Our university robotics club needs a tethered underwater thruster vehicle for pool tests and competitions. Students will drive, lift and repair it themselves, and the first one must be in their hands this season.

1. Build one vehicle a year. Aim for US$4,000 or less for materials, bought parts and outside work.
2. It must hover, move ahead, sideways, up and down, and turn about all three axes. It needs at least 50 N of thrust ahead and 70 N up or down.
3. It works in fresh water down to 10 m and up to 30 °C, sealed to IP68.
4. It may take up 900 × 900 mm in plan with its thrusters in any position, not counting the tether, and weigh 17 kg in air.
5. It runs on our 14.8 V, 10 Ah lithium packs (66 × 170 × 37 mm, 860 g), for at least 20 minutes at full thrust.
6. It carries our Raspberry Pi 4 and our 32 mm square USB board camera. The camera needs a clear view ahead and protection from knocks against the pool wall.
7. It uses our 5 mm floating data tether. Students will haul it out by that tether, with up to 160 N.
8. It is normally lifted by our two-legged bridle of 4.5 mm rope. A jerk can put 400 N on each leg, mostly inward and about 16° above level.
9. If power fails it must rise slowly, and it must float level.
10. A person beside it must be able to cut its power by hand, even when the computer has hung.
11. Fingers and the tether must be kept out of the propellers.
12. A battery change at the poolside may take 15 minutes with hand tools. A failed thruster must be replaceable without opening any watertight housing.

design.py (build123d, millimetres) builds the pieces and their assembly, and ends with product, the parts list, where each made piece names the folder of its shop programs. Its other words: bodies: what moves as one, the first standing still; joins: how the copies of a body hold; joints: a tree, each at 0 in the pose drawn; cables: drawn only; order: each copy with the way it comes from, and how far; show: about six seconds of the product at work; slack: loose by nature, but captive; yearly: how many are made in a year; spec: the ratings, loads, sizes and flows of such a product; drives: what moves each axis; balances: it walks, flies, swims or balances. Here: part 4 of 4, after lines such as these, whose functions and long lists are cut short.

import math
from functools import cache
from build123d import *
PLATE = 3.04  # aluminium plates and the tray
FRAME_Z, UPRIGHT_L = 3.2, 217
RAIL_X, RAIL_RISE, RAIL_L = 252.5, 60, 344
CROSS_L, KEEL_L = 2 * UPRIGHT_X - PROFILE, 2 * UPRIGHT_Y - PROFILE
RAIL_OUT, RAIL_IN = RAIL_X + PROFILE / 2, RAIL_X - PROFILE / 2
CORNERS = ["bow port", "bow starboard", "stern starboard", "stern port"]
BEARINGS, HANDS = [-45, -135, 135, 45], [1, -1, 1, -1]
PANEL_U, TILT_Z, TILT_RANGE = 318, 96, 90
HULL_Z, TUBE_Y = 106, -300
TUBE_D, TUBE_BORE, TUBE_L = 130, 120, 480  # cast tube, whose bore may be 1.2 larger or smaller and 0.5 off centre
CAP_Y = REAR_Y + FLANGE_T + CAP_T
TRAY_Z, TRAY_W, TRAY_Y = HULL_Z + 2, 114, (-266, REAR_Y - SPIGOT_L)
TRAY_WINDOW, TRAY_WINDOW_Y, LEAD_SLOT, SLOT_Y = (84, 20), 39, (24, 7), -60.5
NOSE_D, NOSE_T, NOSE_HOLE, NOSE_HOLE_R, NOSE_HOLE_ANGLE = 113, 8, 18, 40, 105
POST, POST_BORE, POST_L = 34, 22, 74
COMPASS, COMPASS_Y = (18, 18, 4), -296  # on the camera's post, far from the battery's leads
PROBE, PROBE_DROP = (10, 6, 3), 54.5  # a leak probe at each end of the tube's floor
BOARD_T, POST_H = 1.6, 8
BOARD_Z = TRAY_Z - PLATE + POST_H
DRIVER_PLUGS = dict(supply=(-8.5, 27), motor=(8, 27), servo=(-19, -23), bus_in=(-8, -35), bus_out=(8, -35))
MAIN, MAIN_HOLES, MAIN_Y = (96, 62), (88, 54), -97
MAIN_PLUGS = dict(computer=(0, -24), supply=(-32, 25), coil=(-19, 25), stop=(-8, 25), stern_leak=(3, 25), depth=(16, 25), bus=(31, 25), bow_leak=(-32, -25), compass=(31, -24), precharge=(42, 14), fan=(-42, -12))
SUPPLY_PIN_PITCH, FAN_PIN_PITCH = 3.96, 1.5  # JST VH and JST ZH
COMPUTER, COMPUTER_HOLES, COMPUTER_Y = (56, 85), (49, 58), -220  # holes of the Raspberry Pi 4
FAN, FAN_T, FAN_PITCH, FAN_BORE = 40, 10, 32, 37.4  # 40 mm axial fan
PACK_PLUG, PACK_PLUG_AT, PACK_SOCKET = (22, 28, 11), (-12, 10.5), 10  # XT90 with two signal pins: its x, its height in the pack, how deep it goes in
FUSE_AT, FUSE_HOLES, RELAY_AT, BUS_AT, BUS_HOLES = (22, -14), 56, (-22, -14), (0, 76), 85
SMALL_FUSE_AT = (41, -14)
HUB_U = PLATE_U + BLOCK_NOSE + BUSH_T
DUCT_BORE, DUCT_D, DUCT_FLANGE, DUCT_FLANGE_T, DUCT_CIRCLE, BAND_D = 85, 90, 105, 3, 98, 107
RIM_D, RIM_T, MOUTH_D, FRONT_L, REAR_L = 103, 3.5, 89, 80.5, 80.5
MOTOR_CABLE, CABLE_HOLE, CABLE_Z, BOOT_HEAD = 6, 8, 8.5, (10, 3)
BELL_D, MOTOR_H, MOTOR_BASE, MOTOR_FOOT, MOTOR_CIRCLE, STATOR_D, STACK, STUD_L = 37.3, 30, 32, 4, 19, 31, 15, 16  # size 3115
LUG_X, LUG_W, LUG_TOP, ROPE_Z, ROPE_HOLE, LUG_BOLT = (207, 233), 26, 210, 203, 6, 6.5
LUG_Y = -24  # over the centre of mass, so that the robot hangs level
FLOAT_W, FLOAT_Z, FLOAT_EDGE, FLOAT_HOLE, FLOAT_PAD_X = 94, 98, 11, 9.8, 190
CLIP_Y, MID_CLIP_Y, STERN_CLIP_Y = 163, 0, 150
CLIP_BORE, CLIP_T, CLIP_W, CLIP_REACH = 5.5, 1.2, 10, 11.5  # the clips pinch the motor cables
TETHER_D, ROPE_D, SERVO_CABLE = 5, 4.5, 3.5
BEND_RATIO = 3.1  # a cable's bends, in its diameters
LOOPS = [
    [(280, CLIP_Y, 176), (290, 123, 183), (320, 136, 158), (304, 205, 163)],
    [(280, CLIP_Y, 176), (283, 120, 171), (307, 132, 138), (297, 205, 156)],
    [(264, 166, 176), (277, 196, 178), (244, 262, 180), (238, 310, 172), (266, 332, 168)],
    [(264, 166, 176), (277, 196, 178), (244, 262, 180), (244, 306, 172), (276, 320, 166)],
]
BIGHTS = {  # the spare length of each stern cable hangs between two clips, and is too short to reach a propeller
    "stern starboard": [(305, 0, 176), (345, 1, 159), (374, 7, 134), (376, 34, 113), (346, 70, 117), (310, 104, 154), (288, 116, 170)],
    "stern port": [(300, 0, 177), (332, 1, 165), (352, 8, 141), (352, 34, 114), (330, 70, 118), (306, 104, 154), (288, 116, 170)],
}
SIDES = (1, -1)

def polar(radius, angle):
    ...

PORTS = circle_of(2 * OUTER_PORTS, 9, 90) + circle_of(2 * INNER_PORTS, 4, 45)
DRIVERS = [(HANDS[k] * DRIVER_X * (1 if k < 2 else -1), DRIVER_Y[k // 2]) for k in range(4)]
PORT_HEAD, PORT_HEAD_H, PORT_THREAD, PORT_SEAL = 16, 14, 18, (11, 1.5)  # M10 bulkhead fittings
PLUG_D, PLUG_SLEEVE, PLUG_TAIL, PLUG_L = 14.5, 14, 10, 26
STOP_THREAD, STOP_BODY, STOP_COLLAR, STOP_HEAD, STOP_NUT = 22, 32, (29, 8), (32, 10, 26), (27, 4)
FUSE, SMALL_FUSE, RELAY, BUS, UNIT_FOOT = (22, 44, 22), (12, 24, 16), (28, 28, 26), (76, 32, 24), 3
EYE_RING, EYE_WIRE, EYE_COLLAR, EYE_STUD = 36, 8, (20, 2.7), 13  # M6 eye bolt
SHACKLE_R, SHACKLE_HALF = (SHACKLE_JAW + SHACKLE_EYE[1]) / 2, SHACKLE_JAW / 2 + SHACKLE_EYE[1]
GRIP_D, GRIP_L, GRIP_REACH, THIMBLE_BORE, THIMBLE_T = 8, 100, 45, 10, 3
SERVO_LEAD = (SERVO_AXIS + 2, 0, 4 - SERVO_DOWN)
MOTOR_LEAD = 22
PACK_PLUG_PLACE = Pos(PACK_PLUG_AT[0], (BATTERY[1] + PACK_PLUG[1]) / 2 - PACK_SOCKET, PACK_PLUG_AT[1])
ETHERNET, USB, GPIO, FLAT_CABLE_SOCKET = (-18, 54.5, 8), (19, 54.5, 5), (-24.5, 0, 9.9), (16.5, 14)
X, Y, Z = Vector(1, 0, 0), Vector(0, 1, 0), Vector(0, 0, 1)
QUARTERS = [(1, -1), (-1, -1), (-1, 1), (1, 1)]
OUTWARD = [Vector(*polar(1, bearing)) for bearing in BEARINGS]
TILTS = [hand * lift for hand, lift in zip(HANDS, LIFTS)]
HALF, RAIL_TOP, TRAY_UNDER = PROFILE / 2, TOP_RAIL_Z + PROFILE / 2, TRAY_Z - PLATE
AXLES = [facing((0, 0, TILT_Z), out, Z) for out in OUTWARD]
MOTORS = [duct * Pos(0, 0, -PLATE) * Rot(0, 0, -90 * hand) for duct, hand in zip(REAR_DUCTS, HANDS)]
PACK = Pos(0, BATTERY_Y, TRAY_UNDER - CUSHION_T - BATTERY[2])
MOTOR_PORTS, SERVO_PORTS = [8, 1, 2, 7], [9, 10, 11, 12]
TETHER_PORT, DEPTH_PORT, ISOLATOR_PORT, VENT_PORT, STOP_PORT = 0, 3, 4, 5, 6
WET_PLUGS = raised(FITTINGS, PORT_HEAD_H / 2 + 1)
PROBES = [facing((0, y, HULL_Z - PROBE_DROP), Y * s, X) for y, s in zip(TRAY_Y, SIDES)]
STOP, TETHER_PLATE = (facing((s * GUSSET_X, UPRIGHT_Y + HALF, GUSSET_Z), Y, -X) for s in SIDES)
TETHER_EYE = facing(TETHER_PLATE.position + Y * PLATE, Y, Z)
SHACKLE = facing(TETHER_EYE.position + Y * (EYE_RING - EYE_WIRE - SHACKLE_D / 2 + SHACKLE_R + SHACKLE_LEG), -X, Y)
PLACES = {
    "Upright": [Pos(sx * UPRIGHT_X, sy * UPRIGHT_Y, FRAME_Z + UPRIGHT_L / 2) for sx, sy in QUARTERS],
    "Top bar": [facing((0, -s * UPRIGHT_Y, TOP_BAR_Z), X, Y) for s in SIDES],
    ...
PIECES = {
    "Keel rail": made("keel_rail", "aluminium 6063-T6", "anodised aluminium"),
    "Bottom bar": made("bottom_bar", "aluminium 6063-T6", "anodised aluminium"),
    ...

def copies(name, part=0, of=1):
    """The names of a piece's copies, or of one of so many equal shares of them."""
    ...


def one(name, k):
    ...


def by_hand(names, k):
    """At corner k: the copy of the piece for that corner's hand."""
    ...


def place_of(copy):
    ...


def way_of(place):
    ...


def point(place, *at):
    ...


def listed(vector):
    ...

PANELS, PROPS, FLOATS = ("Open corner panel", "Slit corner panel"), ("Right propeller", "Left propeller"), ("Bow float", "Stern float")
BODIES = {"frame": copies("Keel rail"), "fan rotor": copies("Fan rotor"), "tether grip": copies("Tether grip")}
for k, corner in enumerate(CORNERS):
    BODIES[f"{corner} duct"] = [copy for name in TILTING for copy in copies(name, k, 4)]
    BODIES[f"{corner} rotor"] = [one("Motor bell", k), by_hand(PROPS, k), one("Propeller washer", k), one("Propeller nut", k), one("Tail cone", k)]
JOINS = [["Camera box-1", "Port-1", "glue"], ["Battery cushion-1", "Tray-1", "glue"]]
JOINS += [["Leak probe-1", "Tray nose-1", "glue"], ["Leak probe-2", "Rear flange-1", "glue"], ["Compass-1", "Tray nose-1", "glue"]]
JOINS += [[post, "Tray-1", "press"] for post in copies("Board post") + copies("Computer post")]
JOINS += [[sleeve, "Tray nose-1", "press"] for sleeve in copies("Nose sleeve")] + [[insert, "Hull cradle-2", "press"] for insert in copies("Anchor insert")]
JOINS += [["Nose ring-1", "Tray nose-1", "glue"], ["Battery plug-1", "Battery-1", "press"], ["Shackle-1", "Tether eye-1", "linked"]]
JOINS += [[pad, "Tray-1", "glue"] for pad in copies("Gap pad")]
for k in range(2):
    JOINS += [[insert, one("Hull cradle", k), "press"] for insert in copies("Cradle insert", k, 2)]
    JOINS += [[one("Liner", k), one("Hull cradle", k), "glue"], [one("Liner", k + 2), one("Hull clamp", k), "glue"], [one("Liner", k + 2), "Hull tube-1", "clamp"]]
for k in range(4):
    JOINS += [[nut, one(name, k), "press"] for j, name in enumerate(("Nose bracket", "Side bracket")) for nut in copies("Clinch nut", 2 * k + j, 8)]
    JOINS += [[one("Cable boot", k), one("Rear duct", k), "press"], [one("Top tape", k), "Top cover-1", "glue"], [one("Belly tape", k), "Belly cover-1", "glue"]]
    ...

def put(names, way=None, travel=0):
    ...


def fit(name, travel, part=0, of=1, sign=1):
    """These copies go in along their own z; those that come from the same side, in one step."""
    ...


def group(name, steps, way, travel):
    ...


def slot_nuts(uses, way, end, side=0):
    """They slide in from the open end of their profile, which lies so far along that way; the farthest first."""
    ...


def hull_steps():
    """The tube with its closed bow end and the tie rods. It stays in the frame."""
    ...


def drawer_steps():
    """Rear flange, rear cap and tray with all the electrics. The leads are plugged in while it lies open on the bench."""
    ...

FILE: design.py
def tether_plate_steps():
    """The shackle goes through the eye by one leg, and is turned aft."""
    crown = point(TETHER_EYE, 0, 0, EYE_RING - EYE_WIRE / 2)
    shackle = {**put("Shackle-1", X, 30)[0], "turn": {"at": listed(crown), "axis": listed(Z), "angle": 90}}
    return [*put("Tether plate-1"), *fit("Tether eye", 15), *fit("Eye washer", 12), *fit("Eye nut", 12), shackle]


def tilt_drive_steps(k):
    out = OUTWARD[k]
    block = [*put(one("Bearing block", k)), *fit("Bush", 12, k, 4), *fit("Block sleeve", 14, k, 4)]
    shaft = [*put(one("Pivot shaft", k)), *fit("Stop peg", 12, k, 4)]
    horn = [*put(one("Horn hub", k)), *fit("Servo horn", 10, k, 4, sign=-1), *fit("Horn screw", 12, k, 4)]
    servo = [*put(one("Servo plate", k)), *put([one("Servo case", k), one("Servo output", k)], -out, 20), *fit("Servo washer", 35, k, 4), *fit("Servo screw", 35, k, 4),
             *group(f"horn {k + 1}", horn, out, 10), *fit("Spline screw", 20, k, 4), *fit("Slider", 10, k, 4)]
    return [*put(one("Corner plate", k)), *group(f"block {k + 1}", block, -out, 15), *fit("Pillar washer", 12, k, 4), *fit("Pillar", 15, k, 4, sign=-1), *fit("Block screw", 26, k, 4),
            *group(f"shaft {k + 1}", shaft, out, 45), *fit("Coupling", 45, k, 4), *fit("Set screw", 70, k, 4), *group(f"servo {k + 1}", servo, -out, 45), *fit("Pillar screw", 14, k, 4)]


def under_the_rim(name, k):
    """These copies come in from the side, between a duct's flange and its rim."""
    places = [place_of(copy) for copy in copies(name, k, 4)]
    middle = (places[0].position + places[1].position) / 2
    return [{"put": [copy], "path": [listed(way_of(place) * 8), listed((place.position - middle).normalized() * 20)]} for copy, place in zip(copies(name, k, 4), places)]


def thruster_steps(k):
    aft = way_of(MOTORS[k])
    rear = [*put(one("Rear duct", k)), *fit("Rear duct sleeve", 5, k, 4, sign=-1)]
    return [*put(one("Front duct", k)), *fit("Front duct sleeve", 5, k, 4, sign=-1), *fit("Motor sleeve", 10, k, 4, sign=-1),
            *put([one(name, k) for name in ("Motor base", "Motor stator", "Motor bell")], aft, 20), *fit("Motor washer", FRONT_L, k, 4), *fit("Motor screw", 100, k, 4),
            *fit("Duct plate", 55, k, 4), *under_the_rim("Front duct washer", k), *fit("Front duct screw", FRONT_L + 5, k, 4),
            *put(by_hand(PROPS, k), aft, 40), *fit("Tail cone", 20, k, 4), *fit("Propeller washer", 30, k, 4), *fit("Propeller nut", 30, k, 4),
            *group(f"rear duct {k + 1}", rear, aft, 70), *fit("Cable boot", 12, k, 4), *under_the_rim("Duct bolt washer", k), *fit("Duct bolt", REAR_L + 15, k, 4),
            *under_the_rim("Duct nut washer", k), *under_the_rim("Duct nut", k), *fit("Mouth guard", 10, k, 4), *fit("Guard screw", 14, k, 4)]


def bracket_steps(name, k):
    return [*put(one(name, k)), *fit("Clinch nut", 8, 2 * k + (name == "Side bracket"), 8)]


def side_steps(j):
    side, corners = SIDES[j], [(0, 3), (1, 2)][j]
    steps = [*put(copies("Side rail", j, 2)), *slot_nuts(("Side bracket", "Side panel", "Lug", "Float", "Weight", "Clip"), Y, RAIL_L / 2, side)]
    for k in corners:
        steps += group(f"side bracket {k + 1}", bracket_steps("Side bracket", k), X * side, 40)
    return [*steps, *fit("Side bracket screw", 12, j, 2), *put(one("Lug", j), X * -side, 20), *fit("Lug washer", 30, j, 2), *fit("Lug screw", 45, j, 2),
            *put([one(name, j) for name in FLOATS], X * -side, 20), *fit("Float sleeve", FLOAT_W + 10, j, 2), *fit("Float washer", 20, j, 2), *fit("Float screw", FLOAT_W + 16, j, 2),
            *fit("Trim weight", 20, j, 2), *fit("Weight washer", 10, j, 2), *fit("Weight screw", 20, j, 2)]


# The drawer goes in last, through the stern's arch, and comes out the same way with both covers on: isolator off, the relief valve's cap off to let air in,
# wet plugs off, two nuts and two anchor screws out, and a pull on both handles. Battery and fuses then lie open. The battery is swapped, and charged outside the hull
ORDER = [*put(copies("Keel rail")), *slot_nuts(("Cradle", "Belly"), Y, KEEL_L / 2), *put("Bottom bar-1", -Y, 20), *put("Bottom bar-2", Y, 20), *fit("Keel washer", 10), *fit("Keel screw", 35)]
for k, (sx, sy) in enumerate(QUARTERS):
    ORDER += put(one("Upright", k), X * sx, 20)
ORDER += [*fit("Frame washer", 10, 0, 2), *fit("Frame screw", 35, 0, 2), *slot_nuts(("Nose bracket", "Strap", "Gusset side"), Z, FRAME_Z + UPRIGHT_L)]
for k in range(2):
    ORDER += group(f"cradle {k + 1}", [*put(one("Hull cradle", k)), *fit("Cradle insert", 12, k, 2), *(fit("Anchor insert", 8) if k else []), *put(one("Liner", k), Z, 80)], Z, 220)
ORDER += [*fit("Cradle washer", 90), *fit("Cradle screw", 110), *group("hull", hull_steps(), Z, 220)]

for k in range(2):
    ORDER += group(f"clamp {k + 1}", [*put(one("Hull clamp", k)), *put(one("Liner", k + 2), -Z, 80)], Z, 130)
ORDER += [*fit("Clamp washer", 110), *fit("Clamp screw", 130), *put("Top bar-1", Z, 30), *group("stern top bar", [*put("Top bar-2"), *slot_nuts(("Gusset top",), X, CROSS_L / 2)], Z, 30)]
ORDER += [*fit("Frame washer", 10, 1, 2), *fit("Frame screw", 35, 1, 2), *put("Guard strap-1", -Y, 110), *put(copies("Strap angle"), Z, 20), *fit("Strap screw", 10)]
ORDER += [*group("stop button", [*put("Stop plate-1"), *fit("Stop switch", 40), *fit("Stop nut", 35)], Y, 40), *group("tether plate", tether_plate_steps(), Y, 20), *fit("Gusset screw", 12)]
for k, (sx, sy) in enumerate(QUARTERS):
    ORDER += group(f"nose bracket {k + 1}", bracket_steps("Nose bracket", k), X * sx, 60)
ORDER += fit("Nose bracket screw", 12)
for j in range(2):
    ORDER += group(f"side {j + 1}", side_steps(j), Z, 200)
ORDER += [*put("Spreader bar-1", Z, 50), *fit("Spreader washer", 10), *fit("Spreader screw", 40)]
for k in range(4):
    ORDER += group(f"tilt drive {k + 1}", tilt_drive_steps(k), OUTWARD[k], 110)
ORDER += [*fit("Corner screw", 14), *fit("Side panel", 20), *fit("Side panel screw", 10)]
for k in range(4):
    pads = [step for name in ("Face pad", "Cheek pad", "Small pad") for step in fit(name, 10, k, 4)]
    ORDER += group(f"corner panel {k + 1}", [*put(by_hand(PANELS, k)), *pads], OUTWARD[k], 80)
ORDER += fit("Panel screw", 10)
for k in range(4):
    ORDER += group(f"saddle {k + 1}", [*put(one("Saddle", k)), *fit("Saddle sleeve", 8, k, 4, sign=-1)], OUTWARD[k], 12)
ORDER += [*fit("Saddle washer", 25), *fit("Saddle screw", 34)]
for k in range(4):
    ORDER += group(f"thruster {k + 1}", thruster_steps(k), OUTWARD[k], 60)
ORDER += [*fit("Tongue sleeve", 8), *fit("Tongue washer", 8), *fit("Tongue bolt", 24), *fit("Tongue nut", 12), *fit("Motor cable clip", 55), *fit("Clip screw", 60)]
ORDER += [*group("belly", [*put("Belly cover-1"), *fit("Belly tape", 10)], -Z, 100), *fit("Belly screw", 10), *fit("Float pad", 20)]
ORDER += group("top", [*put("Top cover-1"), *fit("Top tape", 10, sign=-1)], Z, 120)
ORDER += [*group("drawer", drawer_steps(), Y, TUBE_L + 240), *fit("Anchor screw", 28), *fit("Tie rod nut", 20)]
ORDER += [*[step for name in ("Servo plug", "Motor plug", "Tether plug", "Stop plug") for step in fit(name, 15)], *put("Tether grip-1", Y, 20), *fit("Shackle pin", 2 * SHACKLE_HALF + 1)]


# ---------------------------------------------------------------- cables


def run(corners, radius, body="frame"):
    """Straight runs from corner to corner, joined by bends of that radius."""
    points = [Vector(p) for p in corners]
    ways = [(b - a).normalized() for a, b in zip(points, points[1:])]
    stations = [(points[0], ways[0])]
    for p, come, go in zip(points[1:], ways, ways[1:]):
        reach = radius * math.tan(math.radians(come.get_angle(go) / 2))
        stations += [(p - come * reach, come), (p + go * reach, go)]
    return [[body, listed(p), listed(way)] for p, way in stations + [(points[-1], ways[-1])]]


def drift(corners):
    """A line that floats freely through these points."""
    points = [Vector(p) for p in corners]
    return [["frame", listed(p), listed((b - a).normalized())] for a, p, b in zip(points[:1] + points, points, points[1:] + points[-1:])]


def cable(d, finish, through):
    return {"d": d, "finish": finish, "through": through}


def lead(d, finish, *corners):
    return cable(d, finish, run(corners, BEND_RATIO * d))


def hull(x, y, z):
    """A point measured from the hull's axis."""
    return x, y, HULL_Z + z


def port(k, y, dx=0):
    return hull(PORTS[k][0] + dx, y, PORTS[k][1])


BOARD_TOP = BOARD_Z + BOARD_T - HULL_Z
PLUG_Z, INSIDE_Y, OUTSIDE_Y = BOARD_TOP + 3.4, CAP_Y - PORT_THREAD, point(WET_PLUGS[0], 0, 0, PLUG_L).Y


def driver_plug(k, name, z=BOARD_TOP):
    return hull(DRIVERS[k][0] + DRIVER_PLUGS[name][0], DRIVERS[k][1] + DRIVER_PLUGS[name][1], z)


def main_plug(name, z=BOARD_TOP, dx=0, dy=0):
    return hull(MAIN_PLUGS[name][0] + dx, MAIN_Y + MAIN_PLUGS[name][1] + dy, z)


def on_computer(x, y, z):
    return x, COMPUTER_Y + y, BOARD_Z + z


def motor_cables(k):
    """From its controller to its socket in the rear cap; from the plug along the frame and through its clips, then in a short loop into the top of the duct."""
    (sx, sy), gate, (x, y, _) = QUARTERS[k], MOTOR_PORTS[k], driver_plug(k, "motor")
    bend, turn_y, clip_z = BEND_RATIO * MOTOR_CABLE, OUTSIDE_Y + 19, RAIL_TOP + CLIP_T + CLIP_BORE / 2
    top, *entry = (point(MOTORS[k], r, 0, z) for r, z in ((DUCT_D / 2 + BOOT_HEAD[1] + bend, PLATE + CABLE_Z), (DUCT_BORE / 2 - 4, PLATE + CABLE_Z), (MOTOR_LEAD, MOTOR_FOOT)))
    loop, start = [(sx * x, sy * y, z) for x, y, z in LOOPS[k]], [port(gate, OUTSIDE_Y), port(gate, turn_y)]
    if sy < 0:
        inside = [hull(x, y + 8, PLUG_Z), hull(x, y + 22, PLUG_Z), hull(x, y + 40, 34), hull(x, 110, 34), port(gate, 160)]
        fixed = run([*start, (sx * 90, turn_y, 152), (sx * 90, -CLIP_Y, 152), (sx * 170, -CLIP_Y, 152), (sx * 220, -CLIP_Y, clip_z), *loop, top], bend)
    else:
        inside = [hull(x, y + 8, PLUG_Z), hull(x, y + 20, PLUG_Z), port(gate, 170)]
        first = [*start, (sx * 110, turn_y, 148), (sx * 110, MID_CLIP_Y, 152), (sx * 200, MID_CLIP_Y, clip_z), (sx * (RAIL_OUT + CLIP_W), MID_CLIP_Y, clip_z)]
        bight = [(sx * x, y, z) for x, y, z in BIGHTS[CORNERS[k]]]
        second = [bight[-1], (sx * (RAIL_X + CLIP_REACH), STERN_CLIP_Y - 25, clip_z), *loop, top]
        fixed = run(first, bend) + drift([first[-1], *bight])[1:-1] + run(second, bend)
    finish = "grey rubber" if sy < 0 else "dark grey rubber"
    return [lead(MOTOR_CABLE, finish, *inside, port(gate, INSIDE_Y)), cable(MOTOR_CABLE, finish, fixed[:-1] + run([loop[-1], top, *entry], bend, f"{CORNERS[k]} duct")[1:])]


def servo_cables(k):
    (sx, sy), gate, (x, y, _) = QUARTERS[k], SERVO_PORTS[k], driver_plug(k, "servo")
    over, turn_y = 28 if sy < 0 else 24, OUTSIDE_Y + 11
    inside = [driver_plug(k, "servo"), hull(x * 0.9, y, over), hull(PORTS[gate][0] * 0.7, 146, over), port(gate, 160), port(gate, INSIDE_Y)]
    end = point(PLACES["Servo case"][k], *SERVO_LEAD)
    along = [(sx * 100, turn_y, 132), (sx * 100, end.Y, 132)] if sy < 0 else [(sx * 100, turn_y, 125)]
    return [lead(SERVO_CABLE, "black rubber", *corners) for corners in (inside, [port(gate, OUTSIDE_Y), port(gate, turn_y), *along, (end.X, end.Y, 132), end])]


def power_leads(k):
    """A red lead from its fuse in the bus block and a black one from the bar, up through the tray to the controller's plug."""
    x, y, _ = driver_plug(k, "supply")
    face, turn = BUS_AT[1] + (BUS[1] / 2 if k > 1 else -BUS[1] / 2), y + (33 if k > 1 else 28)
    return [lead(3, finish, hull(x + dx, face, -12), hull(x + dx, turn, -12), hull(x + dx, turn, PLUG_Z), hull(x + dx, y + 8, PLUG_Z)) for dx, finish in ((-2.5, "red rubber"), (2.5, "black rubber"))]


def fan_lead(side, finish):
    """To its own pin of the fan's plug; the black lead passes over the red one."""
    start, pin = point(place_of("Fan frame-1"), 0, FAN / 2, 1) + X * side * 1.25, side * FAN_PIN_PITCH / 2
    over = 28 + pin
    return lead(1.2, finish, start, start + Y * 4, hull(start.X, start.Y + 10, over), hull(MAIN_PLUGS["fan"][0], -160, over), main_plug("fan", over, dy=pin), main_plug("fan", dy=pin))


def arch(d, finish, start, end, z):
    """From one upright plug to another."""
    return lead(d, finish, start, hull(*start[:2], z), hull(*end[:2], z), end)


def round_lug(side, way):
    """The rope passes outward (way 1) or inward through a lug, and turns up round its outer edge."""
    corners = [(side * LUG_X[0], ROPE_Z), (side * (LUG_X[1] + 7), ROPE_Z), (side * LUG_X[1], LUG_TOP + 7)]
    return run([(x, LUG_Y, z) for x, z in corners[::way]], ROPE_D)


def rope(*points):
    """It floats through these x and z, in the plane of the lugs."""
    return drift([(x, LUG_Y, z) for x, z in points])


FUSE_IN, FUSE_OUT = (hull(FUSE_AT[0], FUSE_AT[1] + s * FUSE[1] / 2, -14) for s in (-1, 1))
RELAY_IN, RELAY_OUT = (hull(RELAY_AT[0] + s * 7, RELAY_AT[1] + RELAY[1] / 2, -14) for s in SIDES)
SMALL_X, (SMALL_IN, SMALL_OUT) = SMALL_FUSE_AT[0], (SMALL_FUSE_AT[1] + s * SMALL_FUSE[1] / 2 for s in SIDES)
PACK_MINUS, PACK_LOOP, PACK_PLUS = (point(PACK * PACK_PLUG_PLACE, k * PACK_PLUG[0] / 4, PACK_PLUG[1] / 2, PACK_PLUG[2] / 2) for k in (-1, 0, 1))
BUS_FACE = BUS_AT[1] - BUS[1] / 2
BOW_PROBE, STERN_PROBE = (point(probe, 0, 0, PROBE[2] / 2) + Z * PROBE[1] / 2 for probe in PROBES)
NOSE_WAY = polar(NOSE_HOLE_R, NOSE_HOLE_ANGLE)
STOP_LEAD = point(STOP, 0, 1 - STOP_THREAD / 2, PLATE - STOP_BODY + 5)
GRIP_MOUTH, GRIP_END = (point(SHACKLE, x, 0, 0) for x in (GRIP_REACH, GRIP_REACH + GRIP_L))
TETHER_TRAIL = [(-100, 560, 168), (-190, 595, 148), *[(x, 600, z) for x, z in ((-275, 138), (-312, 165), (-318, 223), (-316, 353), (-327, 498), (-323, 617), (-339, 751))]]
KNOT = (68, 351)

# Supply rails
#   14.8 V, 40 A: battery, plug, fuse, relay, bus block
#   14.8 V, 6 A for a moment: precharge from the main board to the bus block's 3 A way, before the relay closes; the lead's second core senses the bus
#   14.8 V, 15 A, four times: from a fuse of its own in the bus block to each motor controller (5.5 A at full thrust)
#   14.8 V, 5 A: from behind the 40 A fuse through the small fuse to the main board
#   14.8 V, 2 A: on the main board through the stop switch's first contact to the relay's coil, the precharge and the converter
#   enable loop, 1 mA: from the battery's plug through the isolator and the stop switch's second contact. Either shuts the battery off at its own board, whatever the relay does
#   7.4 V, 3 A: made on each motor controller for its servo alone; 3.3 V, 0.1 A for its logic, made from the 14.8 V
#   5 V, 3 A: made on the main board for the fan and the computer, whose USB socket feeds the camera; 3.3 V, 0.1 A for CAN and the sensors
# Drivers and inputs
#   each propeller motor: its controller's three half bridges (limited to 15 A a phase), by the three-core grey cable
#   each servo with its potentiometer: its controller's servo plug, by the black lead
#   stop switch, fan, depth sensor, compass and both leak probes: plugs on the main board, by thin leads
#   computer: a 26-way ribbon from the main board, ending in a 2 x 13 crimp housing that stands in the fan plate's notch
#   camera: a USB socket of the computer; tether: the computer's network socket; controllers: one CAN pair, with 120 ohms on the main board
# Every wet cable unplugs at the rear cap. The tether has an aramid braid under its jacket, and its pull ends in the grip, which swings into line on the stern's eye
# The tether floats, and trails aft between the guarded mouths. No propeller runs until the depth sensor reads water
CABLES = [
    *[wire for wires in (motor_cables, servo_cables, power_leads) for k in range(4) for wire in wires(k)],
    lead(4.5, "red rubber", PACK_PLUS, PACK_PLUS + Y * 14, Vector(FUSE_IN) - Y * 14, FUSE_IN),
    lead(4.5, "red rubber", FUSE_OUT, hull(FUSE_AT[0], 26, -14), hull(RELAY_IN[0], 26, -14), RELAY_IN),
    lead(4.5, "red rubber", RELAY_OUT, hull(RELAY_OUT[0], BUS_FACE, -14)),
    lead(4.5, "black rubber", PACK_MINUS, PACK_MINUS + Y * 12, hull(1, -35, -24), hull(1, 30, -24), hull(1, 50, -14), hull(1, BUS_FACE, -14)),
    lead(2, "red rubber", hull(28, FUSE_OUT[1], -9), hull(28, 18, -9), hull(SMALL_X, 18, -9), hull(SMALL_X, SMALL_IN, -9)),
    lead(2, "red rubber", hull(SMALL_X, SMALL_OUT, -9), hull(SMALL_X, SLOT_Y, -9), hull(8, SLOT_Y, -9), hull(8, SLOT_Y, 31), main_plug("supply", 31, -SUPPLY_PIN_PITCH / 2), main_plug("supply", dx=-SUPPLY_PIN_PITCH / 2)),
    lead(2, "black rubber", hull(4, BUS_FACE, -7), hull(4, SLOT_Y, -7), hull(4, SLOT_Y, 28), main_plug("supply", 28, SUPPLY_PIN_PITCH / 2), main_plug("supply", dx=SUPPLY_PIN_PITCH / 2)),
    lead(2, "red rubber", main_plug("precharge"), main_plug("precharge", 21.5), hull(10, -83, 21.5), hull(-1, SLOT_Y, 21.5), hull(-1, SLOT_Y, -7), hull(-1, BUS_FACE, -7)),
    lead(2, "orange rubber", PACK_LOOP, PACK_LOOP + Y * 4, PACK_LOOP + (0, 12, -10), port(ISOLATOR_PORT, 150, -1.25), port(ISOLATOR_PORT, INSIDE_Y, -1.25)),
    lead(2, "orange rubber", port(ISOLATOR_PORT, INSIDE_Y, 1.25), port(ISOLATOR_PORT, 168, 1.25), port(STOP_PORT, 168, -1.25), port(STOP_PORT, INSIDE_Y, -1.25)),
    lead(2, "orange rubber", main_plug("coil"), main_plug("coil", 25), hull(-6, SLOT_Y, 25), hull(-6, SLOT_Y, -12), hull(-12, -42, -12), hull(-12, RELAY_AT[1] - RELAY[1] / 2, -12)),
    lead(2, "orange rubber", main_plug("stop"), main_plug("stop", 41), hull(5, 153, 41), hull(5, 153, -20), port(STOP_PORT, 156, 1.25), port(STOP_PORT, INSIDE_Y, 1.25)),
    lead(SERVO_CABLE, "orange rubber", port(STOP_PORT, OUTSIDE_Y), port(STOP_PORT, STOP_LEAD.Y), STOP_LEAD - Z * 20, STOP_LEAD),
    lead(2, "white rubber", main_plug("depth"), main_plug("depth", 38), hull(-5, 153, 38), hull(-5, 153, -20), port(DEPTH_PORT, 156), port(DEPTH_PORT, INSIDE_Y)),
    lead(2, "blue rubber", main_plug("stern_leak"), main_plug("stern_leak", 34.5), hull(0, 100, 34.5), hull(0, 153, 30), hull(0, 153, -20), STERN_PROBE + Z * 12, STERN_PROBE),
    lead(2, "blue rubber", main_plug("bow_leak"), main_plug("bow_leak", 24), hull(-36, TRAY_Y[0] + 5, 24), hull(-36, TRAY_Y[0] + 5, -15), BOW_PROBE + Z * 10, BOW_PROBE),
    lead(2, "white rubber", main_plug("compass"), main_plug("compass", 30), hull(34, TRAY_Y[0] + 15, 30), hull(NOSE_WAY[0], TRAY_Y[0] + 15, NOSE_WAY[1]), hull(NOSE_WAY[0], COMPASS_Y, NOSE_WAY[1]), hull(0, COMPASS_Y, POST / 2 + COMPASS[2])),
    arch(2, "yellow rubber", main_plug("bus"), driver_plug(0, "bus_in"), 26),
    arch(2, "yellow rubber", driver_plug(0, "bus_out"), driver_plug(3, "bus_in"), 21.5),
    arch(2, "yellow rubber", driver_plug(3, "bus_out"), driver_plug(2, "bus_in"), 24),
    lead(2, "yellow rubber", driver_plug(2, "bus_out"), driver_plug(2, "bus_out", 21), hull(-34, 50, 21), driver_plug(1, "bus_in", 21), driver_plug(1, "bus_in")),
    arch(1.2, "grey rubber", main_plug("computer"), on_computer(*GPIO), 32),
    fan_lead(-1, "red rubber"),
    fan_lead(1, "black rubber"),
    lead(2, "white rubber", on_computer(*USB), *[on_computer(x, USB[1] + 30, USB[2]) for x in (USB[0], 36)], hull(36, TRAY_Y[0] + 7, 7), hull(0, TRAY_Y[0] + 7, 7),
         hull(0, TRAY_Y[0] - 30, 7), hull(0, TRAY_Y[0] - 55, 0), hull(0, TRAY_Y[0] - POST_L + 4, 0)),
    lead(TETHER_D, "white rubber", on_computer(*ETHERNET), on_computer(ETHERNET[0], ETHERNET[1] + 20, ETHERNET[2]), hull(0, -115, 50), hull(0, 110, 50), port(TETHER_PORT, 160), port(TETHER_PORT, INSIDE_Y)),
    cable(TETHER_D, "white rubber", run([port(TETHER_PORT, OUTSIDE_Y), port(TETHER_PORT, SHACKLE.position.Y), GRIP_MOUTH - Y * 18, GRIP_MOUTH], BEND_RATIO * TETHER_D)[:-1]
          + run([GRIP_MOUTH, GRIP_END], 0, "tether grip") + drift([GRIP_END, *TETHER_TRAIL])[1:]),
    cable(ROPE_D, "yellow fabric", rope(KNOT, (29, 330), (-8, 317), (-60, 317), (-110, 304), (-160, 279), (-196, 251), (-221, 230), (-LUG_X[1], LUG_TOP + 7))[:-1]
          + round_lug(-1, -1) + rope((-LUG_X[0], ROPE_Z), (-193, ROPE_Z + 3), (-149, 220), (-94, 228), (0, 228), (110, 227), (158, 216), (193, ROPE_Z + 3), (LUG_X[0], ROPE_Z))[1:-1]
          + round_lug(1, 1) + rope((LUG_X[1], LUG_TOP + 7), (215, 228), (194, 241), (157, 264), (112, 295), (86, 332), KNOT, (35, 352))[1:]),
    cable(ROPE_D, "yellow fabric", rope(KNOT, (71, 393), (71, 468), (60, 543), (60, 591), (56, 629))),
]

TILT_NAMES, SPIN_NAMES = ([f"{corner} {what}" for corner in CORNERS] for what in ("tilt", "propeller"))


def stroke(lift, bow, stern, seconds):
    """All four ducts go to the same lift. bow, stern: the turns that those propellers have made by then, counted as they push toward their front guards."""
    tilts = {name: hand * lift - tilt for name, hand, tilt in zip(TILT_NAMES, HANDS, TILTS)}
    spins = {name: -hand * 360 * turns for name, hand, turns in zip(SPIN_NAMES, HANDS, (bow, bow, stern, stern))}
    return {"move": {**tilts, **spins}, "seconds": seconds}


product = {
    "name": "Hovering underwater robot with four tilting thrusters",
    "yearly": 1,
    "pieces": PIECES,
    "bodies": BODIES,
    "joins": JOINS,
    "joints": [  # the tilt's full range is for open water: on deck the rims touch down at 44 degrees, and the controller keeps within 40 until the depth sensor reads water
        *[{"name": name, "type": "hinge", "on": "frame", "moves": f"{corner} duct", "at": listed(point(axle, 0, 0, HUB_U)), "axis": listed(way_of(axle)), "range": [-TILT_RANGE - tilt, TILT_RANGE - tilt]}
          for name, corner, axle, tilt in zip(TILT_NAMES, CORNERS, AXLES, TILTS)],
        *[{"name": name, "type": "hinge", "on": f"{corner} duct", "moves": f"{corner} rotor", "at": listed(point(motor, 0, 0, MOTOR_H / 2)), "axis": listed(way_of(motor))}
          for name, corner, motor in zip(SPIN_NAMES, CORNERS, MOTORS)],
        {"name": "fan", "type": "hinge", "on": "frame", "moves": "fan rotor", "at": listed(place_of("Fan rotor-1").position), "axis": listed(Z)},
        {"name": "grip swing", "type": "hinge", "on": "frame", "moves": "tether grip", "at": listed(SHACKLE.position), "axis": listed(way_of(SHACKLE)), "slack": True},
    ],
    "drives": [
        *[{"joint": name, "by": [one("Servo case", k), one("Servo output", k)], "rated": 1, "peak": 3.2, "speed": 360} for k, name in enumerate(TILT_NAMES)],
        # 0.024 N m an ampere: 10 A steady, 15 A peak. The propeller takes 0.23 N m at 3,100 rpm, and gives about 20 N there
        *[{"joint": name, "by": [one("Motor stator", k), one("Motor bell", k)], "rated": 0.24, "peak": 0.35, "speed": 21000} for k, name in enumerate(SPIN_NAMES)],
    ],
    "balances": True,
    "cables": CABLES,
    "order": ORDER,
    "show": [stroke(0, 3, -3, 1), stroke(75, 7, 1, 1.5), stroke(-75, 13, 7, 2), stroke(0, 17, 3, 1.5)],
    "spec": {
        "grams": 13900,
        "volts": 14.8,
        "ip": 68,
        # Lifted out of the water with a jerk, the bridle pulls both lugs at once, mostly inward
        "loads": [{"on": lug, "newtons": 400, "way": [-0.96 * s, 0, 0.27], "at": [s * sum(LUG_X) / 2, LUG_Y, ROPE_Z]} for lug, s in zip(copies("Lug"), SIDES)]
        + [{"on": "Tether eye-1", "newtons": 160, "way": [-0.17, 0.96, 0.22], "at": listed(point(TETHER_EYE, 0, 0, EYE_RING - EYE_WIRE))}],  # hauled out by its tether, it hangs nose down
    },
}
